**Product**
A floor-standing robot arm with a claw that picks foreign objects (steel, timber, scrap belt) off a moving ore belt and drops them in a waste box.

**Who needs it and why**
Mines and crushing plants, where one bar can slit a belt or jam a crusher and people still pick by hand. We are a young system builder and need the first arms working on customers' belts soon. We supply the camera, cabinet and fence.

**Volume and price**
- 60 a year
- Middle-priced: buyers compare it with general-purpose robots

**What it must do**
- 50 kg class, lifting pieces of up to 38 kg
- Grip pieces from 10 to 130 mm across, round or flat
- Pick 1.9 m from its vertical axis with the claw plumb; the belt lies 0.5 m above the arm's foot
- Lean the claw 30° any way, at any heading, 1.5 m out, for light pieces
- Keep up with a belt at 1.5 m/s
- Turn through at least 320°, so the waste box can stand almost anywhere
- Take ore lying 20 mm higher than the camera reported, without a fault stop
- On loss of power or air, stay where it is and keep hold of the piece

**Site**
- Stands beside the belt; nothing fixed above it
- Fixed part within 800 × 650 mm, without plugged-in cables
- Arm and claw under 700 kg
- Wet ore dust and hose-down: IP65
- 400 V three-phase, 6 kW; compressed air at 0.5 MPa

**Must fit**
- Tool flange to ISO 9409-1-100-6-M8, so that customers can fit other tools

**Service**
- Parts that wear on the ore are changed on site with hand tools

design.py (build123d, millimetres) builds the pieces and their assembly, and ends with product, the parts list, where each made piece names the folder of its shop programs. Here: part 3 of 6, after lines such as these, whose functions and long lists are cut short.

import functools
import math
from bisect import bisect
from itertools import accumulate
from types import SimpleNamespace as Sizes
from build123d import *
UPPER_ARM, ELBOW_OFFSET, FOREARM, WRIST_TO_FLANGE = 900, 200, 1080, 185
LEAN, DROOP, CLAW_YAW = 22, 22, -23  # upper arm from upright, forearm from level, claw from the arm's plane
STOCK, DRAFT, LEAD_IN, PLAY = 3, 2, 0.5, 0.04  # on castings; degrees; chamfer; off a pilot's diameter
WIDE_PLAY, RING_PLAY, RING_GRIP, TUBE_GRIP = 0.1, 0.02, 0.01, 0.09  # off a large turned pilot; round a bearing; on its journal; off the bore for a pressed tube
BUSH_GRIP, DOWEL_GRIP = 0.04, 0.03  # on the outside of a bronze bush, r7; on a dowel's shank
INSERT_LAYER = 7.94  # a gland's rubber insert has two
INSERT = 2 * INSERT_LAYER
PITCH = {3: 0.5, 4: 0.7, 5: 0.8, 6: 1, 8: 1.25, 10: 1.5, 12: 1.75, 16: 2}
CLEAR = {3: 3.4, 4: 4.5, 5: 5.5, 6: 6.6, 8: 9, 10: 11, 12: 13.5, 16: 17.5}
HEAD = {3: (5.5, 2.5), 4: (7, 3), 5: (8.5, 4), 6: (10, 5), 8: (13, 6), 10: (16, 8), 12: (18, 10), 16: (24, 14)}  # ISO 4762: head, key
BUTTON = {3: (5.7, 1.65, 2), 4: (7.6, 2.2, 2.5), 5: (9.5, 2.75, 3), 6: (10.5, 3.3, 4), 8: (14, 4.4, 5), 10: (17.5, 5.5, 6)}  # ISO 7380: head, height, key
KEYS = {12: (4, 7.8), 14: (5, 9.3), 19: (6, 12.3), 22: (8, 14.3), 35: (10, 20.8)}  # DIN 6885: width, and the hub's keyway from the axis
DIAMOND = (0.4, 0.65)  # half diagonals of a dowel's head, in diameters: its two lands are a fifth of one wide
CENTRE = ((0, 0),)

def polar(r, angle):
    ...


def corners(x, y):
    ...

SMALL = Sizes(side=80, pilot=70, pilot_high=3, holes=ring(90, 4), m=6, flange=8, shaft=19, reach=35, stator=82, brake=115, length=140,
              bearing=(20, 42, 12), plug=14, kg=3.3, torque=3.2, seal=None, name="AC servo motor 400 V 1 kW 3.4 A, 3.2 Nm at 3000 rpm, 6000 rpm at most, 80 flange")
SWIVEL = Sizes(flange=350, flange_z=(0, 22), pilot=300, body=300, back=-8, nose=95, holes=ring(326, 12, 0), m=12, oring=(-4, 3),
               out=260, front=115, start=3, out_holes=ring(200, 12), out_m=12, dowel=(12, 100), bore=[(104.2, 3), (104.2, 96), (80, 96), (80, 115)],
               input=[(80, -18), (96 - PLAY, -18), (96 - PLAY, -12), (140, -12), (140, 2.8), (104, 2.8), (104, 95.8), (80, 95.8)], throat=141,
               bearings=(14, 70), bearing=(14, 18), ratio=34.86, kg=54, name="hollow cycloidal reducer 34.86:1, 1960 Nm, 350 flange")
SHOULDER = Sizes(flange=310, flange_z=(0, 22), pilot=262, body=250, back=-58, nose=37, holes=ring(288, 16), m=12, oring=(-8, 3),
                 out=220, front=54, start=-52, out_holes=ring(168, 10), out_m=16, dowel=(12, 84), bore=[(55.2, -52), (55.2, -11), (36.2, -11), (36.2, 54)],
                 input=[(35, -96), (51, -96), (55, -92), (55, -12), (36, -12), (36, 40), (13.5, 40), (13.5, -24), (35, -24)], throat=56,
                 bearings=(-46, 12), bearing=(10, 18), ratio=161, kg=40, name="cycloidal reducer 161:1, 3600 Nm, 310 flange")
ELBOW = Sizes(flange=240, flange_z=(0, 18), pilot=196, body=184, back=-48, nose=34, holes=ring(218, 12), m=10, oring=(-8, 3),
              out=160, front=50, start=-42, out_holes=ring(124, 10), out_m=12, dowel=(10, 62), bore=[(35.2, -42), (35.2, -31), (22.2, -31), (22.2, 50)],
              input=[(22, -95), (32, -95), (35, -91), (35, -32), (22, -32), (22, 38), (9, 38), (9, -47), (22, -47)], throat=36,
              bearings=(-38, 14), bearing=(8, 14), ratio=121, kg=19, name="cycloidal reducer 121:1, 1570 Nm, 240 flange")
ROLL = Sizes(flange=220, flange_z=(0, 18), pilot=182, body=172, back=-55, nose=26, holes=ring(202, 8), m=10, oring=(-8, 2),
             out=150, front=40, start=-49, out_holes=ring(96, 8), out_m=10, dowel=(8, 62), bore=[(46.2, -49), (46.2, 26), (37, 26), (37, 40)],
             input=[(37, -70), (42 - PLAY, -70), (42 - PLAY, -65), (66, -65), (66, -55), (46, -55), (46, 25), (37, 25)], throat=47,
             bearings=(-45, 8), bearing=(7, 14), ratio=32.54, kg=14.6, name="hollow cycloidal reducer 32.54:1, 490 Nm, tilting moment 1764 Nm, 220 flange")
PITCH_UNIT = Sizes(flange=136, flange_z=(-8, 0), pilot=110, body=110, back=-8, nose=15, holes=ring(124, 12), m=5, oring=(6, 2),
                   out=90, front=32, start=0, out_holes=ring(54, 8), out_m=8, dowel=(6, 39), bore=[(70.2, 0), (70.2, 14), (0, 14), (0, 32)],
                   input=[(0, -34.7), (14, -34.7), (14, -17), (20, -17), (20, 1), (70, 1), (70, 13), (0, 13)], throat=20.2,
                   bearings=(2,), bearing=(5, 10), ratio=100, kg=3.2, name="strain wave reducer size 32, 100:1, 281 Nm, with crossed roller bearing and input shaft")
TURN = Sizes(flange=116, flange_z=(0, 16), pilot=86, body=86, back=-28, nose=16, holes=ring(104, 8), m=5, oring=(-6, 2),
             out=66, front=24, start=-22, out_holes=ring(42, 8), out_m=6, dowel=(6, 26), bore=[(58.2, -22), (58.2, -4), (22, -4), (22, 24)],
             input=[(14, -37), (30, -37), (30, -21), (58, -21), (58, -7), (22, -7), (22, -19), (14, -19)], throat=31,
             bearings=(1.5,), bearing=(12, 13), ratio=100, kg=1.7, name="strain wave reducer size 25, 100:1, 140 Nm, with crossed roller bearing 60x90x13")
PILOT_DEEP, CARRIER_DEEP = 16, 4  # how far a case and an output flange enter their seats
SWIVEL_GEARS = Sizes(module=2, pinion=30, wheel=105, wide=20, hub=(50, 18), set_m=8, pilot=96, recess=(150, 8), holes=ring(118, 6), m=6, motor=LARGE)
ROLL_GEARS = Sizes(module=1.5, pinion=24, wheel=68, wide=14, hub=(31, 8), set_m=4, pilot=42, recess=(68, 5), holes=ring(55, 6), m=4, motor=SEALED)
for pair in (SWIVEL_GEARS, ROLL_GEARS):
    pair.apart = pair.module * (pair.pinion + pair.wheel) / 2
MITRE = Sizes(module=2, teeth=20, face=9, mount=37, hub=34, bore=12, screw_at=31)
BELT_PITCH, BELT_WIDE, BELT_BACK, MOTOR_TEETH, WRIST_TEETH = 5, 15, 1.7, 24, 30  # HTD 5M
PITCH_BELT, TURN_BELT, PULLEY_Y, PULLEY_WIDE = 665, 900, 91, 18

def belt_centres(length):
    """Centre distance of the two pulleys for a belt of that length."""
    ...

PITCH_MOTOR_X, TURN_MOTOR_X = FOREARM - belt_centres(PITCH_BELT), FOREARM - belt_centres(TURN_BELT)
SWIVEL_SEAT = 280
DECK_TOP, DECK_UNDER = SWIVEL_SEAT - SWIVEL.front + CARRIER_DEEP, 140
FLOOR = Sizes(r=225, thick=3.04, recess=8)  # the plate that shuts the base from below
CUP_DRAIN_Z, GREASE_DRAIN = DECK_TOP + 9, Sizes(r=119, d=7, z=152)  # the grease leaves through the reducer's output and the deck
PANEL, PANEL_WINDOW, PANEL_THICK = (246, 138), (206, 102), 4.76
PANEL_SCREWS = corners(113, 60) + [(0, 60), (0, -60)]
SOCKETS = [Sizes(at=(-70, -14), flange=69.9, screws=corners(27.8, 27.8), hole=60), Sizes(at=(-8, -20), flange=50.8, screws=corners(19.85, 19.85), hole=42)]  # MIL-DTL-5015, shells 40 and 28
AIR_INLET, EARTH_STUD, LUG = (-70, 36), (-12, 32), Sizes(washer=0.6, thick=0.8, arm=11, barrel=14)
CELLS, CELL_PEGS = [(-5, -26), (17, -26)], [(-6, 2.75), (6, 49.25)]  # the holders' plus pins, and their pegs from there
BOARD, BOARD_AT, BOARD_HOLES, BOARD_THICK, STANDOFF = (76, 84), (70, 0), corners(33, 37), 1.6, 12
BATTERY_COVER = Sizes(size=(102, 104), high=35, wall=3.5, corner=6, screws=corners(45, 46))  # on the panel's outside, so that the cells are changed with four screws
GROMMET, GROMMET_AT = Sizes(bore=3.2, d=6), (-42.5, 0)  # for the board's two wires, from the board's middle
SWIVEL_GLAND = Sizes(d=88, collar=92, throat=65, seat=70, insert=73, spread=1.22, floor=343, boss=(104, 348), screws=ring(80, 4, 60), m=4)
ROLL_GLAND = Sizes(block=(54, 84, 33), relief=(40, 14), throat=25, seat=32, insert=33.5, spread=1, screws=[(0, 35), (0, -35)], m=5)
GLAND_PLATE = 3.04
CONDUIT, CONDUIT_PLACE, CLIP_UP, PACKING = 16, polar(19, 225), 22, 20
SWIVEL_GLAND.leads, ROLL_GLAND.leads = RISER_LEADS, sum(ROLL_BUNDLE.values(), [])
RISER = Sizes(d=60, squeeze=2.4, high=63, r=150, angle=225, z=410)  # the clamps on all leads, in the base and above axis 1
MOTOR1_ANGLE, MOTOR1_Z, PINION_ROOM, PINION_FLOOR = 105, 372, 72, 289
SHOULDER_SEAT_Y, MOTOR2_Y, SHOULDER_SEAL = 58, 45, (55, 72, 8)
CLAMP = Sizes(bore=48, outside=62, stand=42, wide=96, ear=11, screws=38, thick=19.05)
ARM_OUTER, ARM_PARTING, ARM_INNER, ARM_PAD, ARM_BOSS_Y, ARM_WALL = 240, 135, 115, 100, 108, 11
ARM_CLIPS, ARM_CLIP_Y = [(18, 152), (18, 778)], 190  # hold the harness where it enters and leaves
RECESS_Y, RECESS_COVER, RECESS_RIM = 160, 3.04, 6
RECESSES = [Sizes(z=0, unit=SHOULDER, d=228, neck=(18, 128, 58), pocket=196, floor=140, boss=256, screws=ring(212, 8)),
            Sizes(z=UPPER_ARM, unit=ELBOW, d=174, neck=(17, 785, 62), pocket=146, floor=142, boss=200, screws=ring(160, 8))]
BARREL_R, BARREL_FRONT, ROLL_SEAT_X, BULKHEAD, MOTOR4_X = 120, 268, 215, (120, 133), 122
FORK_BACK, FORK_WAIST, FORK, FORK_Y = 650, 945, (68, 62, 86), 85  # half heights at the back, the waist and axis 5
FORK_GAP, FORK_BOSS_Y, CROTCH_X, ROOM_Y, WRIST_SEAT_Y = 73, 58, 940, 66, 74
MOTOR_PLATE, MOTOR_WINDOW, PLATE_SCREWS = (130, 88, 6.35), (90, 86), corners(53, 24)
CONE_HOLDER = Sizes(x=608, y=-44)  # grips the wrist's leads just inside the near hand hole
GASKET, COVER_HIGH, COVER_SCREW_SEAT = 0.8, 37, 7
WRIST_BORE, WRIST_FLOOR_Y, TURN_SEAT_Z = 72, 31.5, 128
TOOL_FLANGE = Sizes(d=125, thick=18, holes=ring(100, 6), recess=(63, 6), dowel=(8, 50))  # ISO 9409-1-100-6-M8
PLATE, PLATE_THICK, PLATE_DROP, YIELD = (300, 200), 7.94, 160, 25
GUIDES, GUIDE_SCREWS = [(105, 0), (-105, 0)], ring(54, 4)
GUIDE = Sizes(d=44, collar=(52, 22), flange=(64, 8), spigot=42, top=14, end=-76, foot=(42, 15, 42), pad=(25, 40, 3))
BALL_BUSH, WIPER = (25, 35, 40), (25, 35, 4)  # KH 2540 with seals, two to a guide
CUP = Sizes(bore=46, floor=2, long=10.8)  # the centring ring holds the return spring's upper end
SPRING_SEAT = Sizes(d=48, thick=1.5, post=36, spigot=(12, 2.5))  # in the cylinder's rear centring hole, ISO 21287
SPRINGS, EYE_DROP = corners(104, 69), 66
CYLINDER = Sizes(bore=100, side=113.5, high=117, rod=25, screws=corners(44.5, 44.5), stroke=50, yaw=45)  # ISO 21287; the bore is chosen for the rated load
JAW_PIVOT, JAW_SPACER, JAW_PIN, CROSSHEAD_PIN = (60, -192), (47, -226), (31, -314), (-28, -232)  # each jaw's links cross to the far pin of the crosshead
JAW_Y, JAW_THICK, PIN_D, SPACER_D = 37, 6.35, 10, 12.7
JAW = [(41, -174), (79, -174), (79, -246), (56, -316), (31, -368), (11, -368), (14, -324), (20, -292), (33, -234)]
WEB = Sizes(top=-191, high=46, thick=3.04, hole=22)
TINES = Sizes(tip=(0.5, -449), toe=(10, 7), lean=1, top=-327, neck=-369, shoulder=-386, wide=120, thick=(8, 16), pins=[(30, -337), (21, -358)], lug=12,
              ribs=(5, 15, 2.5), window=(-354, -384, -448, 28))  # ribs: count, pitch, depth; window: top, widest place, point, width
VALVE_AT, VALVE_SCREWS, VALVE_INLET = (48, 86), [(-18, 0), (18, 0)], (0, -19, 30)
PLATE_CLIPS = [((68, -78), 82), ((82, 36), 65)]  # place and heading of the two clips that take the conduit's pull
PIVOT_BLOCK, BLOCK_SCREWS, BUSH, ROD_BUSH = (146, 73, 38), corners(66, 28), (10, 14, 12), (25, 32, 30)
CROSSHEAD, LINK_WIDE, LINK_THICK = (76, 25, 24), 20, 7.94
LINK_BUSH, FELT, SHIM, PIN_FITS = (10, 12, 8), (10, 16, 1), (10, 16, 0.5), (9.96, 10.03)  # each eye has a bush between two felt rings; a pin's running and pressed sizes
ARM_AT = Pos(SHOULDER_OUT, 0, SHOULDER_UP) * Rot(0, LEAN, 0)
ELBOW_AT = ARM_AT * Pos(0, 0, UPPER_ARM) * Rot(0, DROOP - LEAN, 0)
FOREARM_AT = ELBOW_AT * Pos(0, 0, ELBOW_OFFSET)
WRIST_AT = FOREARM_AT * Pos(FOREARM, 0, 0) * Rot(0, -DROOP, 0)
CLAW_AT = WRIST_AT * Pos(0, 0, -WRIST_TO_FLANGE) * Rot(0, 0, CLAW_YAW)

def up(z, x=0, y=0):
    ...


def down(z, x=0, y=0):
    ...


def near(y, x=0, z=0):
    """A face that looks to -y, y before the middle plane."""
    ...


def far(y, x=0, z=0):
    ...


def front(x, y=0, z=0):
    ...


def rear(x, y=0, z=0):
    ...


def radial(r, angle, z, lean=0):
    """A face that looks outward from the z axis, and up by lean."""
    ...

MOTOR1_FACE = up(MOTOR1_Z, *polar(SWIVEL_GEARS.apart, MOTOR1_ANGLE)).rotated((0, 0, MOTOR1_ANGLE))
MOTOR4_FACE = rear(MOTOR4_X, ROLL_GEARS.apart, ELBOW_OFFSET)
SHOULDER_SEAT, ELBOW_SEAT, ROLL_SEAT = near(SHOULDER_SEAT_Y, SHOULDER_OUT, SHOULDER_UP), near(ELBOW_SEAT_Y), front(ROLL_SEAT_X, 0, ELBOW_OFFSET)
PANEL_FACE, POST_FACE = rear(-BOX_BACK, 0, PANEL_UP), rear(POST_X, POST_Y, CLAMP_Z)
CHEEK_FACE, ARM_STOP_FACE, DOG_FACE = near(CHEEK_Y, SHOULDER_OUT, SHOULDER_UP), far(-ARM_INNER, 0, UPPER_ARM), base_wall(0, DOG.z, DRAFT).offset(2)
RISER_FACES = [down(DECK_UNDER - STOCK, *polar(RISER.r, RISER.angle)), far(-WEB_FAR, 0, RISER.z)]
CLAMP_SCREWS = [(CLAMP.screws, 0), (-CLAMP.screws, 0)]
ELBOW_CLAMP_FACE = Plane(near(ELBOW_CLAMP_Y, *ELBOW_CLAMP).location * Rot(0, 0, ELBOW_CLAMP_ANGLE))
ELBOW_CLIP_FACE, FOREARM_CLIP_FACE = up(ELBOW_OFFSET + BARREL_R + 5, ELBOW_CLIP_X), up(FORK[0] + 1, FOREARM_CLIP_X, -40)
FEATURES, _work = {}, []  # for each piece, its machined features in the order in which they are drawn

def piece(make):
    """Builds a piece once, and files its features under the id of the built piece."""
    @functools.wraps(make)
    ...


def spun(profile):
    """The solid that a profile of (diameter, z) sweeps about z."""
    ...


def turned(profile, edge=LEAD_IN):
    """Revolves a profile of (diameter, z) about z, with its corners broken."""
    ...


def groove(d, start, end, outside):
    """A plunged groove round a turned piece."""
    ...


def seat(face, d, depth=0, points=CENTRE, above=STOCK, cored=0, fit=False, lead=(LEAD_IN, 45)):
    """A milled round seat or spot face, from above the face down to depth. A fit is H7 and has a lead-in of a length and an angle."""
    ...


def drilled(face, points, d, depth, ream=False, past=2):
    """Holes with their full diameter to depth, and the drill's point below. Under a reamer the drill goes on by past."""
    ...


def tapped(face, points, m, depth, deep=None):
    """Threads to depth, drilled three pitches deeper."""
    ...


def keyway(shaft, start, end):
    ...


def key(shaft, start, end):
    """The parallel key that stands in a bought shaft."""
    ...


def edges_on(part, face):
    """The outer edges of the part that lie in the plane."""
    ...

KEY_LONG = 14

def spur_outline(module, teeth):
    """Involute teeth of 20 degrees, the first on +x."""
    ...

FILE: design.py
def hobbed(module, teeth, wide):
    _work.append(Sizes(kind="teeth", module=module, teeth=teeth, wide=wide))
    with BuildSketch(Plane.XY) as gaps:
        Circle(module * (teeth + 4) / 2)
        add(spur_outline(module, teeth), mode=Mode.SUBTRACT)
    extrude(gaps.sketch, wide, dir=(0, 0, 1), mode=Mode.SUBTRACT)


def set_screw_face(d, z):
    """On a hub, across from its keyway."""
    return Plane((-d / 2, 0, z), (0, 0, 1), (-1, 0, 0))


def pinion_screw(gears):
    return set_screw_face(gears.hub[0], gears.wide + 2 + gears.hub[1] / 2 - 0.5)


@piece
def make_pinion(gears):
    bore, wide, (hub, long) = gears.motor.shaft, gears.wide + 2, gears.hub
    outside = gears.module * (gears.pinion + 2)
    with BuildPart() as pinion:
        turned([(bore, 0), (outside, 0), (outside, wide), (hub, wide), (hub, wide + long), (bore, wide + long)], 0.3)
        hobbed(gears.module, gears.pinion, wide)
        keyway(bore, 0, wide + long)
        tapped(pinion_screw(gears), CENTRE, gears.set_m, (hub - bore) / 2 + 2 * PITCH[gears.set_m] + 0.5)
    return pinion.part


@piece
def make_centre_gear(gears):
    """Screwed to a hollow reducer's input; the harness passes through it."""
    outside, (recess, deep) = gears.module * (gears.wheel + 2), gears.recess
    with BuildPart() as gear:
        turned([(gears.pilot, 0), (outside, 0), (outside, gears.wide), (recess, gears.wide), (recess, gears.wide - deep), (gears.pilot, gears.wide - deep)], 0.3)
        hobbed(gears.module, gears.wheel, gears.wide)
        drilled(up(gears.wide - deep), gears.holes, CLEAR[gears.m], gears.wide - deep + 1)
    return gear.part


@piece
def make_cable_tube(tube):
    """Guards the harness in a hollow reducer, and keeps the grease from it. Its coned ends lead it into the lip seal."""
    with BuildPart() as sleeve:
        turned([(tube.bore, 0), (tube.d - 3.5, 0), (tube.d, 4), (tube.d, tube.long - 4), (tube.d - 3.5, tube.long), (tube.bore, tube.long)])
    return sleeve.part


@piece
def make_gland_insert(gland):
    """Rubber with a hole for each lead, which its seat squeezes on to them. A knife slits the two layers to their holes along different lines"""
    with BuildPart() as insert:
        with BuildSketch():
            Circle(gland.insert / 2)
            for d, u, v in gland.leads:
                with Locations((gland.spread * u, gland.spread * v)):
                    Circle(d / 2, mode=Mode.SUBTRACT)
        extrude(amount=INSERT_LAYER)
    return insert.part


@piece
def make_swivel_gland_plate():
    """One of two half rings that drive the insert home and keep it there."""
    gland = SWIVEL_GLAND
    with BuildPart() as plate:
        with BuildSketch():
            Circle(gland.d / 2 + 0.5)
            Circle(gland.throat / 2, mode=Mode.SUBTRACT)
            split(bisect_by=radial(0.2, MOTOR1_ANGLE, 0))
        extrude(amount=GLAND_PLATE)
        drilled(up(GLAND_PLATE), gland.screws[:2], CLEAR[gland.m], GLAND_PLATE + 1)
    return plate.part


@piece
def make_roll_gland_plate():
    """Drives the insert home and keeps it there; the leads' plugs pass its hole."""
    gland = ROLL_GLAND
    with BuildPart() as plate:
        with BuildSketch():
            RectangleRounded(*gland.block[:2], 3)
            Circle(gland.throat / 2, mode=Mode.SUBTRACT)
        extrude(amount=GLAND_PLATE)
        drilled(up(GLAND_PLATE), gland.screws, CLEAR[gland.m], GLAND_PLATE + 1)
    return plate.part


@piece
def make_motor_plate():
    """Slides on its slots to tension a belt."""
    with BuildPart() as plate:
        with BuildSketch():
            RectangleRounded(*MOTOR_PLATE[:2], 8)
            Circle(SMALL.pilot / 2 + 0.2, mode=Mode.SUBTRACT)
            with Locations(*PLATE_SCREWS):
                SlotCenterToCenter(5, CLEAR[5] + 0.5, mode=Mode.SUBTRACT)
        extrude(amount=MOTOR_PLATE[2])
        tapped(up(MOTOR_PLATE[2]), SMALL.holes, SMALL.m, MOTOR_PLATE[2] + 2.5)
    return plate.part


@piece
def make_harness_clamp():
    """The saddle of a split clamp. It stands on z = 0; the harness passes along y."""
    with BuildPart() as clamp:
        with BuildSketch(Plane.XZ):
            Rectangle(CLAMP.wide, CLAMP.stand, align=(Align.CENTER, Align.MIN))
            with Locations((0, CLAMP.stand)):
                Circle(CLAMP.bore / 2, mode=Mode.SUBTRACT)
        extrude(amount=CLAMP.thick / 2, both=True)
        drilled(up(CLAMP.stand), CLAMP_SCREWS, CLEAR[6], CLAMP.stand + 1)
    return clamp.part


@piece
def make_clamp_cap():
    """Drawn down on to the saddle, it squeezes the slit rubber bush round the leads."""
    with BuildPart() as cap:
        with BuildSketch(Plane.XZ) as outline:
            Rectangle(CLAMP.wide, 2 * CLAMP.ear)
            Circle(CLAMP.outside / 2)
            fillet(outline.vertices().filter_by_position(Axis.X, -CLAMP.outside / 2, CLAMP.outside / 2), 2)
            Circle(CLAMP.bore / 2, mode=Mode.SUBTRACT)
            split(bisect_by=Plane.ZX)
        extrude(amount=CLAMP.thick / 2, both=True)
        drilled(up(CLAMP.ear), CLAMP_SCREWS, CLEAR[6], CLAMP.ear + 1)
    return cap.part


def about(centres, points):
    return [(x + u, y + v) for x, y in centres for u, v in points]


SOCKET_SCREWS = [p for socket in SOCKETS for p in about([socket.at], socket.screws)]


@piece
def make_connector_panel():
    with BuildPart() as panel:
        with BuildSketch():
            RectangleRounded(*PANEL, 8)
            for points, d in ((PANEL_SCREWS, CLEAR[6]), *[([socket.at], socket.hole) for socket in SOCKETS], ([AIR_INLET], 16.5)):
                with Locations(*points):
                    Circle(d / 2, mode=Mode.SUBTRACT)
        extrude(amount=PANEL_THICK)
        tapped(up(PANEL_THICK), SOCKET_SCREWS + about([BOARD_AT], BATTERY_COVER.screws), 4, PANEL_THICK + 2)
        tapped(up(PANEL_THICK), [EARTH_STUD], 5, PANEL_THICK + 2)
        drilled(up(PANEL_THICK), about([BOARD_AT], BOARD_HOLES), 4.2, PANEL_THICK + 1)
        drilled(up(PANEL_THICK), about([BOARD_AT], [GROMMET_AT]), GROMMET.d, PANEL_THICK + 1)
    return panel.part


@piece
def make_panel_gasket():
    with BuildPart() as gasket:
        with BuildSketch():
            RectangleRounded(*PANEL, 8)
            RectangleRounded(*PANEL_WINDOW, 12, mode=Mode.SUBTRACT)
            with Locations(*PANEL_SCREWS):
                Circle(CLEAR[6] / 2, mode=Mode.SUBTRACT)
        extrude(amount=1)  # the screws squeeze it to GASKET
    return gasket.part


@piece
def make_battery_board():
    """Two lithium cells that keep the six encoders counting while the cabinet is off."""
    with BuildPart() as board:
        with BuildSketch():
            Rectangle(*BOARD)
            with Locations(*BOARD_HOLES):
                Circle(1.6, mode=Mode.SUBTRACT)
            with Locations(*about(CELLS, CELL_PEGS)):
                Circle(1.3, mode=Mode.SUBTRACT)
        extrude(amount=BOARD_THICK)
    return board.part


def battery_room():
    """The inside of the battery cover, between the posts for its screws."""
    with BuildSketch() as room:
        Rectangle(*[size - 2 * BATTERY_COVER.wall for size in BATTERY_COVER.size])
        with Locations(*BATTERY_COVER.screws):
            Circle(BATTERY_COVER.corner, mode=Mode.SUBTRACT)
        fillet(room.vertices(), 1.5)
    return room.sketch


def battery_cover_outline():
    with BuildSketch() as outline:
        RectangleRounded(*BATTERY_COVER.size, BATTERY_COVER.corner)
        with Locations(*BATTERY_COVER.screws):
            Circle(CLEAR[4] / 2, mode=Mode.SUBTRACT)
    return outline.sketch


@piece
def make_battery_cover():
    with BuildPart() as cover:
        extrude(battery_cover_outline(), BATTERY_COVER.high)
        fillet(edges_on(cover, up(BATTERY_COVER.high)), 2)
        extrude(battery_room(), BATTERY_COVER.high - BATTERY_COVER.wall, mode=Mode.SUBTRACT)
    return cover.part


@piece
def make_battery_gasket():
    with BuildPart() as gasket:
        extrude(battery_cover_outline() - battery_room(), 1)  # the screws squeeze it to GASKET
    return gasket.part


# ================================================================ claw
LOWER = -PLATE_DROP - PLATE_THICK  # the underside of the lower plate
LINK_LONG = math.dist(JAW_PIN, CROSSHEAD_PIN)
EYE = LINK_BUSH[2] + 2 * FELT[2]  # the width of a link's eye with its felt rings
EYES_Y = (-CROSSHEAD[1] / 2 - EYE, CROSSHEAD[1] / 2 + EYE - FELT[2])  # one eye lies on the crosshead, the other behind a spacer, so that the two pairs of links pass each other
LINK_SPACER, LINK_SLEEVE, ARM_SPACER = ((10.2, FELT[1], long) for long in (EYE - FELT[2], EYES_Y[1] - EYES_Y[0] - EYE, JAW_Y - EYES_Y[1] - EYE))
SHORT_PIN_Y = (sum(EYES_Y) + EYE) / 2
PIN_ENDS = {"long": JAW_Y + JAW_THICK + 0.25, "short": EYES_Y[1] + EYE + SHIM[2] - SHORT_PIN_Y}  # where their clips sit
PIN_LANDS = {"long": (-PIN_ENDS["long"], -JAW_Y), "short": (SHORT_PIN_Y - CROSSHEAD[1] / 2, SHORT_PIN_Y + CROSSHEAD[1] / 2)}  # pressed into the far arm, and into the crosshead
CYLINDER_SCREWS = [tuple(Vector(*p).rotate(Axis.Z, CYLINDER.yaw))[:2] for p in CYLINDER.screws]
SPRING_SEATS = (CYLINDER.high - PLATE_DROP + SPRING_SEAT.thick, TOOL_FLANGE.recess[1] - CUP.floor)  # of the return spring: on the cylinder, and in the centring ring


@piece
def make_top_plate():
    with BuildPart() as plate:
        with BuildSketch():
            RectangleRounded(*PLATE, 12)
            for points, d in ((TOOL_FLANGE.holes, CLEAR[8]), (CENTRE, TOOL_FLANGE.recess[0] - 2)):
                with Locations(*points):
                    Circle(d / 2, mode=Mode.SUBTRACT)
        extrude(amount=PLATE_THICK)
        top = up(PLATE_THICK)
        seat(top, TOOL_FLANGE.recess[0], 5, above=0, cored=TOOL_FLANGE.recess[0] - 2, fit=True)
        seat(top, GUIDE.spigot, PLATE_THICK + 0.5, GUIDES, above=0, fit=True)
        drilled(top, SPRINGS, CLEAR[6], PLATE_THICK + 1)
        drilled(top, about(GUIDES, GUIDE_SCREWS), CLEAR[5], PLATE_THICK + 1)
        drilled(top, [(TOOL_FLANGE.dowel[1], 0)], TOOL_FLANGE.dowel[0], PLATE_THICK + 1, ream=True)
        tapped(top, about([VALVE_AT], VALVE_SCREWS), 4, PLATE_THICK + 2.5)
        tapped(top, [p for p, _ in PLATE_CLIPS], 6, PLATE_THICK + 2.5)
    return plate.part


@piece
def make_centring_ring():
    """Centres the claw on the tool flange; its floor bears the return spring and ends the claw's yield."""
    d = TOOL_FLANGE.recess[0] - PLAY
    with BuildPart() as ring_:
        turned([(0, 0), (d, 0), (d, CUP.long), (CUP.bore, CUP.long), (CUP.bore, CUP.floor), (0, CUP.floor)])
    return ring_.part


@piece
def make_spring_seat():
    """Guides the return spring, and meets the centring ring at the end of the yield."""
    (spigot, deep), top = SPRING_SEAT.spigot, SPRING_SEAT.thick + SPRING_SEATS[1] - SPRING_SEATS[0] - YIELD
    with BuildPart() as post:
        turned([(0, -deep), (spigot - WIDE_PLAY, -deep), (spigot - WIDE_PLAY, 0), (SPRING_SEAT.d, 0), (SPRING_SEAT.d, SPRING_SEAT.thick), (SPRING_SEAT.post, SPRING_SEAT.thick), (SPRING_SEAT.post, top), (0, top)])
    return post.part


@piece
def make_lower_plate():
    with BuildPart() as plate:
        with BuildSketch():
            RectangleRounded(*PLATE, 12)
            for points, d in ((GUIDES, CLEAR[8]), (CYLINDER_SCREWS, CLEAR[10]), (CENTRE, CYLINDER.rod + 4)):
                with Locations(*points):
                    Circle(d / 2, mode=Mode.SUBTRACT)
        extrude(amount=PLATE_THICK)
        drilled(up(PLATE_THICK), BLOCK_SCREWS + SPRINGS, CLEAR[6], PLATE_THICK + 1)
    return plate.part


@piece
def make_guide_housing():
    """Two ball bushes take the claw's tilting moment. They roll at a friction of 0.005, so drag on the tips costs the yield a tenth of that drag and cannot lock it."""
    (flange, thick), (collar, high), spigot, (_, bore, long) = GUIDE.flange, GUIDE.collar, GUIDE.spigot - PLAY, BALL_BUSH
    under, upper, lower = -PLATE_THICK - thick, GUIDE.top - long, GUIDE.end + WIPER[2] + long
    with BuildPart() as housing:
        turned([(bore, GUIDE.top), (spigot, GUIDE.top), (spigot, -PLATE_THICK), (flange, -PLATE_THICK), (flange, under), (collar, under), (collar, GUIDE.end), (bore, GUIDE.end),
                (bore, lower), (bore - 6, lower), (bore - 6, upper), (bore, upper)])
        groove(GUIDE.d, GUIDE.end + high, under, collar)
        tapped(up(-PLATE_THICK), GUIDE_SCREWS, 5, thick + 2)
    return housing.part


@piece
def make_guide_rod():
    """Hardened and ground to h6 for the ball bushes, on a coned foot."""
    d, (foot, high, cone), top = BALL_BUSH[0] - RING_GRIP, GUIDE.foot, GUIDE.top + GUIDE.pad[2]
    with BuildPart() as rod:
        turned([(0, -PLATE_DROP), (foot, -PLATE_DROP), (foot, high - PLATE_DROP), (d + 2, cone - PLATE_DROP), (d, cone - PLATE_DROP), (d, top), (0, top)])
        for end in (down(-PLATE_DROP), up(top)):
            tapped(end, CENTRE, 8, 20)
    return rod.part


def block(size):
    _work.append(Sizes(kind="block", size=size))
    Box(*size, align=(Align.CENTER, Align.CENTER, Align.MAX))


@piece
def make_pivot_block():
    """Carries both jaws, and guides the piston rod just above the crosshead."""
    with BuildPart() as pivot:
        block(PIVOT_BLOCK)
        seat(up(0), HEAD[10][0] + 1, 11, [p for p in CYLINDER_SCREWS if abs(p[1]) < 1], above=0)  # room for two of the cylinder's screws
        seat(down(-PIVOT_BLOCK[2]), *ROD_BUSH[1:], above=0, fit=True)
        seat(up(0), CYLINDER.rod + 2, PIVOT_BLOCK[2] - ROD_BUSH[2] + 1, above=0)
        drilled(near(PIVOT_BLOCK[1] / 2, 0, JAW_PIVOT[1] - LOWER), [(JAW_PIVOT[0], 0), (-JAW_PIVOT[0], 0)], BUSH[1], PIVOT_BLOCK[1] + 1, ream=True)
        tapped(up(0), BLOCK_SCREWS, 6, 13.6, 15.2)
    return pivot.part

@piece
def make_crosshead():
    with BuildPart() as head:
        block(CROSSHEAD)
        drilled(up(0), CENTRE, CLEAR[12], CROSSHEAD[2] + 1)
        drilled(near(CROSSHEAD[1] / 2, 0, -CROSSHEAD[2] / 2), [(CROSSHEAD_PIN[0], 0), (-CROSSHEAD_PIN[0], 0)], PIN_D, CROSSHEAD[1] + 1, ream=True)
    return head.part


@piece
def make_jaw_arm():
    with BuildPart() as arm:
        with BuildSketch() as outline:
            Polygon(*JAW[::-1], align=None)
            for points, radius in ((JAW[:2], 16), (JAW[2:3], 50), (JAW[3:4] + JAW[6:], 120), (JAW[4:6], 4)):
                fillet([outline.vertices().sort_by_distance(p)[0] for p in points], radius)
        extrude(amount=JAW_THICK)
        drilled(up(JAW_THICK), [JAW_PIVOT, JAW_PIN, *TINES.pins], PIN_D, JAW_THICK + 1, ream=True)
        drilled(up(JAW_THICK), [JAW_SPACER], CLEAR[6], JAW_THICK + 1)
    return arm.part


@piece
def make_jaw_web():
    """Welded between a jaw's two arms, flush with their backs."""
    with BuildPart() as web:
        with BuildSketch():
            Rectangle(2 * JAW_Y, WEB.high)
            Circle(WEB.hole / 2, mode=Mode.SUBTRACT)
        extrude(amount=WEB.thick)
    return web.part


@piece
def make_jaw_link():
    with BuildPart() as link:
        with BuildSketch():
            with Locations((LINK_LONG / 2, 0)):
                SlotCenterToCenter(LINK_LONG, LINK_WIDE)
        extrude(amount=LINK_THICK)
        drilled(up(LINK_THICK), [(0, 0), (LINK_LONG, 0)], LINK_BUSH[1], LINK_THICK + 1, ream=True)  # its bushes bear 33 MPa at most
    return link.part


@piece
def make_jaw_spacer():
    with BuildPart() as spacer:
        turned([(0, -JAW_Y), (SPACER_D, -JAW_Y), (SPACER_D, JAW_Y), (0, JAW_Y)])
        for end in (down(-JAW_Y), up(JAW_Y)):
            tapped(end, CENTRE, 6, 13)
    return spacer.part


@piece
def make_pin(kind):
    """Held by a pressed land, so that it turns only in bushes. Grooved at both ends for DIN 6799 clips of 8."""
    at, (d, land), (start, end) = PIN_ENDS[kind], PIN_FITS, PIN_LANDS[kind]
    with BuildPart() as pin:
        turned([(0, -at - 4), (d, -at - 4), (d, at + 4), (0, at + 4)])
        with Locations((0, 0, (start + end) / 2)):
            Cylinder(land / 2, end - start)
        for z in (at, -at - 1.05):
            groove(8, z, z + 1.05, d)
    return pin.part


def tine_face(z, behind=0):
    """The point at z on the plane of the ribs' crests, or behind it."""
    return TINES.tip[0] + TINES.toe[0] + behind + (z - TINES.tip[1]) * math.tan(math.radians(TINES.lean)), z


@functools.cache
def tines_blank():
    """A jaw's three tines as cast, joined by their toe. Their ribs are barbs that face upward; ore falls through the two windows."""
    (count, pitch, deep), (top, widest, point, wide), bottom, neck = TINES.ribs, TINES.window, TINES.tip[1], JAW_Y - 0.3
    with BuildPart() as tines:
        with BuildSketch(Plane.XZ):
            toe = [TINES.tip, (TINES.tip[0], bottom + 1), tine_face(bottom + TINES.toe[1], deep), tine_face(bottom + pitch - 6, deep)]
            barbs = [tine_face(bottom + k * pitch + rise, behind) for k in range(1, count) for rise, behind in ((0, 0), (0.5, 0), (1.5, deep), (pitch - 6, deep))]
            Polygon(*toe, *barbs, tine_face(bottom + count * pitch), tine_face(TINES.top), tine_face(TINES.top, TINES.thick[1] + 1), tine_face(TINES.neck, TINES.thick[1]), tine_face(bottom, TINES.thick[0]), align=None)
        extrude(amount=TINES.wide / 2, both=True)
        with BuildSketch(near(neck - TINES.lug / 2), near(TINES.lug / 2 - neck)) as lugs:
            (x, z), (u, v) = TINES.pins
            Polygon(tine_face(TINES.top, 4), tine_face(TINES.neck, 4), (u + PIN_D - 1, TINES.neck), (x + PIN_D, z - 4), (x + PIN_D, TINES.top), align=None)
            fillet(lugs.vertices().sort_by(Axis.X)[2:], 8)
        extrude(amount=TINES.lug / 2, both=True)
        with BuildSketch(Plane.YZ) as outline:
            half = [(TINES.wide / 2, bottom), (TINES.wide / 2, TINES.shoulder), (neck, TINES.neck), (neck, TINES.top)]
            Polygon(*half, *[(-y, z) for y, z in half[::-1]], align=None)
            with Locations((TINES.wide / 6, 0), (-TINES.wide / 6, 0)):
                Polygon((0, top), (-wide / 2, widest), (0, point), (wide / 2, widest), align=None, mode=Mode.SUBTRACT)
            for z, radius in ((top, 4), (widest, 30), (point, 2), (TINES.shoulder, 15)):
                fillet(outline.vertices().filter_by_position(Axis.Y, z - 0.01, z + 0.01), radius)
        extrude(amount=2 * JAW_PIN[0], mode=Mode.INTERSECT)
    return tines.part


@piece
def make_tines():
    with BuildPart() as tines:
        add(tines_blank())
        drilled(near(JAW_Y - 0.3), TINES.pins, PIN_D, 2 * JAW_Y, ream=True)
    return tines.part


# ================================================================ bought units
def motor_body(motor, start, end):
    """The square frame, with its corners cut back for the flange screws."""
    relief = 2 * (motor.side / 2 - motor.holes[0][0] + HEAD[motor.m][0] / 2 + 2)
    with BuildSketch(up(start)) as frame:
        Rectangle(motor.side - 1, motor.side - 1)
        with Locations(*corners(motor.side / 2, motor.side / 2)):
            RectangleRounded(relief, relief, HEAD[motor.m][0] / 2 + 1.5, mode=Mode.SUBTRACT)
    extrude(frame.sketch, end - start)


@piece
def make_stator(motor):
    journal, outside, wide = motor.bearing
    room = 0.56 * motor.side + 1
    with BuildPart() as stator:
        with BuildSketch():
            RectangleRounded(motor.side, motor.side, motor.side / 10)
        extrude(amount=motor.flange)
        motor_body(motor, motor.flange, motor.stator)
        turned([(0, -motor.pilot_high), (motor.pilot - PLAY, -motor.pilot_high), (motor.pilot - PLAY, 1), (0, 1)])
        add(spun([(0, -9), (journal + 0.2, -9), (journal + 0.2, 4), (outside, 4), (outside, wide + 4), (room, wide + 4), (room, motor.stator - wide), (outside, motor.stator - wide),
                  (outside, motor.stator), (0, motor.stator)]), mode=Mode.SUBTRACT)
        if motor.seal:
            Cylinder(motor.seal[1] / 2, 2 * motor.pilot_high, mode=Mode.SUBTRACT)
        with Locations(*motor.holes):
            Cylinder(CLEAR[motor.m] / 2, 2 * motor.flange, mode=Mode.SUBTRACT)
    return stator.part


@piece
def make_rotor(motor):
    """Shaft, magnet drum, brake disc and encoder disc."""
    journal, _, wide = motor.bearing
    drum, disc, code = 0.56 * motor.side, 0.6 * motor.side, 0.4 * motor.side
    brake, encoder = motor.stator + 8, motor.brake + 8
    with BuildPart() as rotor:
        turned([(0, -motor.reach), (motor.shaft - PLAY / 2, -motor.reach), (motor.shaft - PLAY / 2, -2), (journal, -2), (journal, wide + 5), (drum, wide + 5), (drum, motor.stator - wide - 1),
                (journal, motor.stator - wide - 1), (journal, brake), (disc, brake), (disc, brake + 5), (10, brake + 5), (10, encoder), (code, encoder), (code, encoder + 1), (0, encoder + 1)])
        key(motor.shaft, 2 - motor.reach, -0.3 * motor.reach)
        tapped(down(-motor.reach), CENTRE, motor.m, 2.25 * motor.m)
    return rotor.part


@piece
def make_brake(motor):
    with BuildPart() as brake:
        motor_body(motor, motor.stator, motor.brake)
        a, room = motor.stator, 0.6 * motor.side + 2
        add(spun([(0, a), (motor.bearing[0] + 1, a), (motor.bearing[0] + 1, a + 7.7), (room, a + 7.7), (room, a + 13.3), (11, a + 13.3), (11, motor.brake), (0, motor.brake)]), mode=Mode.SUBTRACT)
    return brake.part


def plug_tips(motor):
    """Where the power lead and the encoder lead leave their keyed plugs."""
    return [(side * (motor.plug / 2 + 2), motor.side / 2 + motor.plug - SMALL.plug, (motor.brake + motor.length) / 2) for side in (1, -1)]


@piece
def make_encoder(motor):
    d = 0.68 * motor.side
    with BuildPart() as encoder:
        turned([(0, motor.brake), (d, motor.brake), (d, motor.length), (0, motor.length)], motor.side / 30)
        for x, y, z in plug_tips(motor):
            with BuildSketch(far(y, x, z)):
                Circle(motor.plug / 2)
            extrude(amount=-y)
        add(spun([(0, motor.brake), (0.45 * motor.side, motor.brake), (0.45 * motor.side, motor.brake + 14), (0, motor.brake + 14)]), mode=Mode.SUBTRACT)
    return encoder.part


@piece
def make_ring(bore, outside, wide):
    """A bearing's ring, a sleeve or a washer."""
    with BuildPart() as ring_:
        turned([(bore, 0), (outside, 0), (outside, wide), (bore, wide)], 0.3)
    return ring_.part


@piece
def make_bush(bore, outside, long):
    """A bush, pressed into a seat of its nominal size."""
    with BuildPart() as bush:
        turned([(bore, 0), (outside + BUSH_GRIP, 0), (outside + BUSH_GRIP, long), (bore, long)], 0.3)
    return bush.part


RACE = 3  # how far a reducer's main bearing reaches into its output


def races(unit, play):
    """The seats of a reducer's main bearings."""
    inner, outer, wide = unit.out - 2 * RACE - play, unit.out + 2 * unit.bearing[0], unit.bearing[1]
    add([spun([(inner, z - play), (outer, z - play), (outer, z + wide + play), (inner, z + wide + play)]) for z in unit.bearings], mode=Mode.SUBTRACT)


def oring_bore(unit):
    return unit.pilot - 1.6 * unit.oring[1]


@piece
def make_reducer_case(unit):
    (a, b), (groove, cord), pilot = unit.flange_z, unit.oring, unit.pilot - PLAY
    behind = max(unit.back, -PILOT_DEEP)
    if a < 0:
        outside = [(unit.flange, a), (unit.flange, b), (pilot, b), (pilot, unit.nose)]
    else:
        outside = [(unit.body - 1, unit.back), (unit.body - 1, behind)] * (unit.back < behind) + [(pilot, behind), (pilot, a), (unit.flange, a), (unit.flange, b)]
        outside += [(unit.pilot, b), (unit.pilot, unit.nose)] * (unit.nose > b)
    with BuildPart() as case:
        turned([(unit.throat, unit.back), *outside, (unit.out + 0.2, unit.nose), (unit.out + 0.2, unit.start - 1), (unit.throat, unit.start - 1)])
        races(unit, 0)
        half = 0.67 * cord
        add(spun([(oring_bore(unit), groove - half), (unit.pilot, groove - half), (unit.pilot, groove + half), (oring_bore(unit), groove + half)]), mode=Mode.SUBTRACT)
        with Locations(*[(x, y, (a + b) / 2) for x, y in unit.holes]):
            Cylinder(CLEAR[unit.m] / 2, b - a, mode=Mode.SUBTRACT)
    return case.part


@piece
def make_reducer_output(unit):
    with BuildPart() as output:
        turned([(unit.out - PLAY, unit.front), (unit.out - PLAY, unit.start), *unit.bore])
        races(unit, PLAY)
        tapped(up(unit.front), unit.out_holes, unit.out_m, 1.75 * unit.out_m + 1, 1.75 * unit.out_m + 2)
        drilled(up(unit.front), [(unit.dowel[1], 0)], unit.dowel[0], unit.dowel[0] + 1)
        if unit is SWIVEL:
            drilled(up(unit.front), [(0, -GREASE_DRAIN.r)], GREASE_DRAIN.d, unit.front)
    return output.part


@piece
def make_reducer_input(unit):
    """The input gear, centre shaft or wave generator."""
    bore, start = unit.input[0]
    with BuildPart() as shaft:
        turned(unit.input)
        if gears := {id(SWIVEL): SWIVEL_GEARS, id(ROLL): ROLL_GEARS}.get(id(unit)):
            tapped(down(unit.input[3][1]), gears.holes, gears.m, 9, 9.5)
        elif bore:
            keyway(bore, start, unit.input[-1][1])
        else:
            key(14, start + 2, start + 2 + KEY_LONG)
            tapped(down(start), CENTRE, 4, 12)
    return shaft.part


@piece
def make_oring(unit):
    with BuildPart() as oring:
        with Locations((0, 0, 0)):
            Torus((oring_bore(unit) + unit.oring[1]) / 2, unit.oring[1] / 2)
    return oring.part


@piece
def make_lip_seal(shaft, outside, wide):
    with BuildPart() as seal:
        add(spun([(outside, 0), (outside, wide), (outside - 3, wide), (outside - 3, 2), (shaft + 4, 2), (shaft + 3, wide - 1), (shaft, wide - 1), (shaft, wide - 3), (shaft + 1.5, 0)]))
    return seal.part


@piece
def make_mitre_gear():
    """Module 2, 20 teeth, its apex at the origin."""
    m, cone = MITRE.module, MITRE.module * MITRE.teeth / math.sqrt(2)
    small, q = 1 - MITRE.face / cone, math.sqrt(0.5)
    flank = [(-1.4 * m, 0.96 * m), (-0.6 * m, 0.92 * m), (0, 0.72 * m), (0.5 * m, 0.52 * m), (0.95 * m, 0.28 * m)]  # height over the pitch cone, half thickness
    heel = [Vector(q * (cone + h), side * w, q * (cone - h)) for side, run in ((-1, flank), (1, flank[::-1])) for h, w in run]
    tooth = Solid.make_loft([Wire.make_polygon([p * f for p in heel]) for f in (small, 1)])
    root = (2 * q * (cone - 1.25 * m), q * (cone + 1.25 * m))
    with BuildPart() as gear:
        add(spun([(MITRE.bore, root[1] * small), (root[0] * small, root[1] * small), root, (MITRE.hub, root[1] + 1.5), (MITRE.hub, MITRE.mount - 1), (19, MITRE.mount - 1), (19, MITRE.mount), (MITRE.bore, MITRE.mount)]))
        with PolarLocations(0, MITRE.teeth):
            add(tooth)
        keyway(MITRE.bore, 10, MITRE.mount)
        tapped(set_screw_face(MITRE.hub, MITRE.screw_at), CENTRE, 5, 12, 12.5)
    return gear.part


def pulley_d(teeth):
    return teeth * BELT_PITCH / math.pi - 1.14


@piece
def make_pulley(teeth, bore, hub):
    d, edge = pulley_d(teeth), (PULLEY_WIDE - BELT_WIDE - 1) / 2
    with BuildPart() as pulley:
        with BuildSketch(up(edge)):
            Circle(d / 2)
            with PolarLocations(d / 2 - 0.6, teeth):
                Circle(1.55, mode=Mode.SUBTRACT)
        extrude(amount=PULLEY_WIDE - 2 * edge)
        with Locations((0, 0, edge / 2), (0, 0, PULLEY_WIDE - edge / 2)):
            Cylinder(d / 2 + 3, edge)
        if hub:
            Cylinder(15.5, hub, align=(Align.CENTER, Align.CENTER, Align.MAX))
            tapped(set_screw_face(31, -hub / 2), CENTRE, 5, 8, 8.5)
        Cylinder(bore / 2, 3 * PULLEY_WIDE, mode=Mode.SUBTRACT)
        keyway(bore, -hub, PULLEY_WIDE)
    return pulley.part


@piece
def make_belt(length):
    """The wrist's pulley is at the origin."""
    apart, radii = belt_centres(length), [pulley_d(teeth) / 2 for teeth in (WRIST_TEETH, MOTOR_TEETH)]
    lean = math.degrees(math.asin((radii[0] - radii[1]) / apart))
    with BuildPart() as belt:
        with BuildSketch():
            for grow, mode in ((BELT_BACK, Mode.ADD), (0, Mode.SUBTRACT)):
                with BuildLine() as loop:
                    a = CenterArc((0, 0), radii[0] + grow, -90 - lean, 180 + 2 * lean)
                    b = CenterArc((-apart, 0), radii[1] + grow, 90 + lean, 180 - 2 * lean)
                    run = Line(a @ 1, b @ 0)
                    Line(b @ 1, a @ 0)
                make_face(mode=mode)
            teeth = [run.position_at(s, PositionMode.LENGTH) for s in range(20, int(run.length) - 18, BELT_PITCH)]
            with Locations(*[(p.X, side * (p.Y - 0.1)) for p in teeth for side in (1, -1)]):
                Circle(1.5)
        extrude(amount=BELT_WIDE)
    return belt.part


@piece
def make_key(shaft):
    wide = KEYS[shaft][0]
    with BuildPart() as key_:
        with BuildSketch(Plane((0, 0, 0), (0, 0, 1), (1, 0, 0))):
            SlotOverall(KEY_LONG - 0.1, wide)
        extrude(amount=wide)
    return key_.part


def hexagon(across, start, end, mode=Mode.ADD):
    with BuildSketch(up(start)) as sketch:
        RegularPolygon(across / 2, 6, major_radius=False)
    extrude(sketch.sketch, end - start, mode=mode)


@piece
def make_screw(name):
    """ISO 4762, 7380 or 4026 by its name, such as "ISO4762 M6x20"."""
    standard, size = name.split()
    m, long = map(int, size[1:].split("x"))
    shank = [(0, -long), (m - 1.2, -long), (m, 0.6 - long), (m, 0)]
    if standard == "ISO4762":
        (d, across), high = HEAD[m], m
        head = [(d, 0), (d, 0.9 * high), (d - 0.2 * high, high)]
    elif standard == "ISO7380":
        d, high, across = BUTTON[m]
        head = [(d, 0), (d, 0.15 * high), (0.85 * d, 0.55 * high), (0.55 * d, high)]
    else:
        head, high, across = [], 0, m / 2
    with BuildPart() as screw:
        add(spun(shank + head + [(0, high)]))
        hexagon(across, high - 0.55 * (high or m), high, Mode.SUBTRACT)
    return screw.part


@piece
def make_nut(m, across, high):
    with BuildPart() as nut:
        hexagon(across, 0, high)
        Cylinder(m / 2, 3 * high, mode=Mode.SUBTRACT)
    return nut.part


@piece
def make_dowel(d):
    """A diamond pin, head first; its round half is pressed in. It clocks a flange with its lands on y, and leaves the centring to the pilot"""
    (x, y), head, shank = (d * k for k in DIAMOND), d - PLAY, d + DOWEL_GRIP
    with BuildPart() as dowel:
        turned([(0, 0), (head, 0), (head, d), (shank, d), (shank, 2 * d), (0, 2 * d)], d / 10)
        with BuildSketch():
            Circle(d)
            Polygon((x, 0), (0, y), (-x, 0), (0, -y), align=None, mode=Mode.SUBTRACT)
        extrude(amount=d, mode=Mode.SUBTRACT)
    return dowel.part


@piece
def make_clip():
    """DIN 6799, 8."""
    with BuildPart() as clip:
        with BuildSketch():
            Circle(8)
            Circle(4, mode=Mode.SUBTRACT)
            Rectangle(10, 7, align=(Align.MIN, Align.CENTER), mode=Mode.SUBTRACT)
        extrude(amount=1)
    return clip.part


@piece
def make_holder(d, high, wide):
    """A lined ring that grips a conduit or bundle of diameter d, on a stem with an M6 stud. It opens to take it in"""
    with BuildPart() as holder:
        turned([(0, -10), (6, -10), (6, 0), (18, 0), (18, high - d / 2 - 1.5), (0, high - d / 2 - 1.5)])
        for r, mode in ((d / 2 + 5, Mode.ADD), (d / 2, Mode.SUBTRACT)):
            with BuildSketch(front(0, 0, high)):
                Circle(r)
            extrude(amount=wide / 2, both=True, mode=mode)
    return holder.part


@piece
def make_packing(bore, leads):
    """Rubber strip, wound between and round the leads in a clamp, which squeezes it."""
    with BuildPart() as plug:
        with BuildSketch():
            Circle(bore / 2 + 0.15)
            for d, u, v in leads:
                with Locations((u, v)):
                    Circle(d / 2, mode=Mode.SUBTRACT)
        extrude(amount=PACKING)
    return plug.part


@piece
def make_socket(shell):
    """A keyed round socket; its flange gasket comes with it."""
    with BuildPart() as socket:
        with BuildSketch():
            RectangleRounded(shell.flange, shell.flange, 5)
            with Locations(*shell.screws):
                Circle(CLEAR[4] / 2, mode=Mode.SUBTRACT)
        extrude(amount=3)
        turned([(0, -20), (shell.hole - 1, -20), (shell.hole - 1, 22), (shell.hole - 6, 22), (shell.hole - 6, 8), (0, 8)])
        with Locations((0, shell.hole / 2 - 3.5, 14)):
            Box(3, 3, 14)
    return socket.part


@piece
def make_earth_lug():
    """An angled ring lug for M5."""
    with BuildPart() as lug:
        with BuildSketch():
            with Locations((LUG.arm / 2, 0)):
                SlotCenterToCenter(LUG.arm, 10)
            Circle(2.65, mode=Mode.SUBTRACT)
        extrude(amount=LUG.thick)
        with Locations((LUG.arm, 0)):
            Cylinder(3, LUG.barrel, align=(Align.CENTER, Align.CENTER, Align.MIN))
    return lug.part


@piece
def make_air_inlet():
    with BuildPart() as inlet:
        hexagon(22, 0, 6)
        turned([(0, -22), (16, -22), (16, 0), (19, 0), (19, 20), (0, 20)])
        Cylinder(5, 60, mode=Mode.SUBTRACT)
    return inlet.part


@piece
def make_breather_drain():
    """Lets water out through a sintered filter that keeps dust and jets out."""
    with BuildPart() as drain:
        hexagon(17, 0, 8)
        turned([(0, -10), (12, -10), (12, 0), (0, 0)])
        with Locations((0, 0, -2)):
            Cylinder(3.5, 16, mode=Mode.SUBTRACT)
        with Locations((0, 0, 4)):
            Cylinder(1.5, 20, rotation=(90, 0, 0), mode=Mode.SUBTRACT)
    return drain.part


EYE_R, EYE_WIRE, LOWER_EYE = 5.5, 4, 15


@piece
def make_eye_bolt(long):
    """M6; the eye's centre is the origin, and it lies in the yz plane."""
    with BuildPart() as bolt:
        Torus(EYE_R, EYE_WIRE / 2, rotation=(0, 90, 0))
        turned([(0, EYE_R), (3, EYE_R), (6, EYE_R + 3), (6, long), (0, long)], 0)
    return bolt.part


# The four hooked springs take 58 N of the claw's weight; the return spring presses it out with 110 N, and with 230 N at the end of its yield.
HOOK_SPRING = Sizes(d=14, wire=1.2, coils=17, free=41)
HOOK_REST = math.sqrt((EYE_R + EYE_WIRE / 2) ** 2 - (HOOK_SPRING.d / 2 - HOOK_SPRING.wire) ** 2) + 0.05  # from an eye's centre
SPRING_ENDS = (LOWER_EYE - PLATE_DROP + HOOK_REST, -EYE_DROP - HOOK_REST)
HOOK_SPRING.fitted = SPRING_ENDS[1] - SPRING_ENDS[0]
RETURN_SPRING = Sizes(d=44, wire=3.2, coils=3.25, free=68, fitted=SPRING_SEATS[1] - SPRING_SEATS[0])


@piece
def make_spring(coil):
    """A coil spring, as fitted."""
    with BuildPart() as spring:
        turned([(coil.d - 2 * coil.wire, 0), (coil.d, 0), (coil.d, coil.fitted), (coil.d - 2 * coil.wire, coil.fitted)], 0)
    return spring.part


PISTON_TOP, PISTON_THICK = CYLINDER.high - 20, 22
ROD_END = CROSSHEAD_PIN[1] + CROSSHEAD[2] / 2 + PLATE_DROP
PORTS = [(0, -CYLINDER.side / 2, z) for z in (14, CYLINDER.high - 14)]


@piece
def make_cylinder():
    with BuildPart() as cylinder:
        with BuildSketch():
            RectangleRounded(CYLINDER.side, CYLINDER.side, 12)
            with Locations(*[p for k in (17, 30) for p in corners(CYLINDER.side / 2, k) + corners(k, CYLINDER.side / 2)]):  # grooves for the end switches
                Circle(2.5, mode=Mode.SUBTRACT)
        extrude(amount=CYLINDER.high)
        floor = PISTON_TOP - PISTON_THICK - CYLINDER.stroke
        add(spun([(0, 0), (CYLINDER.rod + 0.1, 0), (CYLINDER.rod + 0.1, floor), (CYLINDER.bore, floor), (CYLINDER.bore, PISTON_TOP), (0, PISTON_TOP)]), mode=Mode.SUBTRACT)
        for x, y, z in PORTS:  # push-in fittings
            with BuildSketch(near(-y, x, z)):
                Circle(6)
            extrude(amount=14)
        seat(up(CYLINDER.high), SPRING_SEAT.spigot[0], SPRING_SEAT.spigot[1] + 0.1, above=0)
        tapped(down(0), CYLINDER.screws, 10, 20)
    return cylinder.part


@piece
def make_piston():
    with BuildPart() as piston:
        turned([(0, ROD_END), (CYLINDER.rod - PLAY, ROD_END), (CYLINDER.rod - PLAY, PISTON_TOP - PISTON_THICK), (CYLINDER.bore - 0.1, PISTON_TOP - PISTON_THICK), (CYLINDER.bore - 0.1, PISTON_TOP), (0, PISTON_TOP)])
        tapped(down(ROD_END), CENTRE, 12, 20)
    return piston.part


@piece
def make_valve():
    with BuildPart() as valve:
        Box(58, 22, 27, align=(Align.CENTER, Align.CENTER, Align.MIN))
        with Locations((-43, 0, 14), (43, 0, 14)):  # coils
            Box(28, 20, 24)
        with Locations((-7, 0, 33), (7, 0, 33)):  # push-in fittings
            Cylinder(5.5, 14)
        with Locations((0, -14, 14)):  # the inlet's non-return elbow
            Cylinder(6, 10, rotation=(90, 0, 0))
        with Locations(VALVE_INLET):
            Cylinder(7.5, 24, align=(Align.CENTER, Align.CENTER, Align.MAX))
        with Locations(*VALVE_SCREWS):
            Cylinder(CLEAR[4] / 2, 60, mode=Mode.SUBTRACT)
    return valve.part


# ================================================================ where the parts sit
WORLD = Location()
FLIP = Rot(180, 0, 0)
FORK_AT = FOREARM_AT * Pos(FOREARM, 0, 0)
ARM_TOP_AT = ARM_AT * Pos(0, 0, UPPER_ARM)
NOSE_AT = WRIST_AT * down(0).location  # z toward the flange
TOOL_AT = NOSE_AT * Rot(0, 0, -CLAW_YAW)
CROSS_AT = WRIST_AT * far(0).location  # z toward the far cheek
CROSS_SHAFT_AT, TURN_SHAFT_AT = CROSS_AT * Rot(0, 0, 90), NOSE_AT * Rot(0, 0, 90 + 180 / MITRE.teeth)
HUB_AT, PITCH_HUB_AT = FOREARM_AT * front(0).location, WRIST_AT * near(0).location
PANEL_AT = PANEL_FACE.offset(GASKET).location
EARTH_AT = PANEL_AT * Pos(*EARTH_STUD) * FLIP
BOARD_PLACE, BATTERY_AT = PANEL_AT * Pos(*BOARD_AT, STANDOFF), PANEL_AT * Pos(*BOARD_AT, PANEL_THICK)
SLIDE_AT = CLAW_AT * Pos(0, 0, -PLATE_DROP)
CYLINDER_AT = SLIDE_AT * Rot(0, 0, CYLINDER.yaw)
RECESS_ATS = [ARM_AT * near(RECESS_Y, 0, hub.z).location for hub in RECESSES]
COVER_ATS = [FOREARM_AT * side(FORK_Y).location for side in (near, far)]
PLATE_ATS = [FOREARM_AT * near(WRIST_SEAT_Y, PITCH_MOTOR_X).location, FOREARM_AT * far(WRIST_SEAT_Y, TURN_MOTOR_X).location]
CLAMP_ATS = [POST_FACE.location, ELBOW_AT * ELBOW_CLAMP_FACE.location]
CLIP_ATS = [ELBOW_AT * ELBOW_CLIP_FACE.location, FOREARM_AT * FOREARM_CLIP_FACE.location, *[CLAW_AT * Pos(*p) * Rot(0, 0, heading) for p, heading in PLATE_CLIPS]]
HOLDER_ATS = [ARM_AT * near(ARM_INNER + ARM_WALL, *p).location * Rot(0, 0, 90) for p in ARM_CLIPS]
SWIVEL_TUBE_Z = DECK_TOP - CARRIER_DEEP - 19
RISER_ATS = [RISER_FACES[0].location * Rot(0, 0, -RISER.angle - 90), RISER_FACES[1].location * Rot(0, 0, 90)]
PACKING_ATS = [Plane(RISER_FACES[0].offset(RISER.high).origin, (0, 0, 1), (*polar(1, RISER.angle + 90), 0)).location, Pos(0, 0, RISER.z) * Rot(0, 0, 90)]
GLAND_ATS = {"swivel": Pos(0, 0, SWIVEL_GLAND.floor + INSERT), "roll": ELBOW_AT * rear(MOTOR4_X - ROLL_GLAND.block[2], 0, ELBOW_OFFSET).location}  # their mouths
CONE_HOLDER_AT = FOREARM_AT * near(-ROOM_Y, CONE_HOLDER.x).location
STOP_ATS = {"turret": CHEEK_FACE.location, "upper arm": ARM_AT * ARM_STOP_FACE.location, "base": DOG_FACE.location}
FLOOR_AT = down(FLOOR.recess).location
JAW_ATS = [CLAW_AT, CLAW_AT * Rot(0, 0, 180)]
LINK_ANGLE = math.degrees(math.atan2(JAW_PIN[1] - CROSSHEAD_PIN[1], JAW_PIN[0] - CROSSHEAD_PIN[0]))
PIN_ATS = {"long": [jaw * near(0, *p).location for jaw in JAW_ATS for p in (JAW_PIVOT, JAW_PIN, *TINES.pins)],
           "short": [jaw * near(-SHORT_PIN_Y, *CROSSHEAD_PIN).location for jaw in JAW_ATS]}
EYE_ATS = [jaw * far(y, *p).location for jaw in JAW_ATS for y in EYES_Y for p in (CROSSHEAD_PIN, JAW_PIN)]

# Each axis: its reducer, the frame of the case, of the output and of the input, and the bodies that carry case and output.
AXES = {
    "swivel": Sizes(unit=SWIVEL, case=down(SWIVEL_SEAT).location, output=down(SWIVEL_SEAT).location, input=down(SWIVEL_SEAT).location * Rot(0, 0, -MOTOR1_ANGLE), bodies=("turret", "base")),
    "shoulder": Sizes(unit=SHOULDER, case=SHOULDER_SEAT.location, output=ARM_AT * near(SHOULDER_SEAT_Y).location, input=SHOULDER_SEAT.location, bodies=("turret", "upper arm")),
    "elbow": Sizes(unit=ELBOW, case=ELBOW_AT * ELBOW_SEAT.location, output=ARM_TOP_AT * ELBOW_SEAT.location, input=ELBOW_AT * ELBOW_SEAT.location, bodies=("elbow", "upper arm")),
    "roll": Sizes(unit=ROLL, case=ELBOW_AT * ROLL_SEAT.location, output=HUB_AT * Pos(0, 0, ROLL_SEAT_X), input=ELBOW_AT * ROLL_SEAT.location, bodies=("elbow", "forearm")),
    "pitch": Sizes(unit=PITCH_UNIT, case=FORK_AT * far(-WRIST_SEAT_Y).location, output=WRIST_AT * far(-WRIST_SEAT_Y).location, input=FORK_AT * far(-WRIST_SEAT_Y).location, bodies=("forearm", "wrist")),
    "turn": Sizes(unit=TURN, case=NOSE_AT * Pos(0, 0, TURN_SEAT_Z), output=TOOL_AT * Pos(0, 0, TURN_SEAT_Z), input=TURN_SHAFT_AT * Pos(0, 0, TURN_SEAT_Z), bodies=("wrist", "flange"))}
GEAR_ATS = {name: AXES[name].input * Pos(0, 0, AXES[name].unit.input[3][1]) * FLIP for name in ("swivel", "roll")}
PINION_ATS = {"swivel": MOTOR1_FACE.location * Pos(0, 0, PINION_FLOOR + 2 - MOTOR1_Z) * Rot(0, 0, 180 / SWIVEL_GEARS.pinion),
              "roll": ELBOW_AT * MOTOR4_FACE.location * Pos(0, 0, MOTOR4_X - BULKHEAD[1] - 2) * Rot(0, 0, 180 / ROLL_GEARS.pinion) * FLIP}
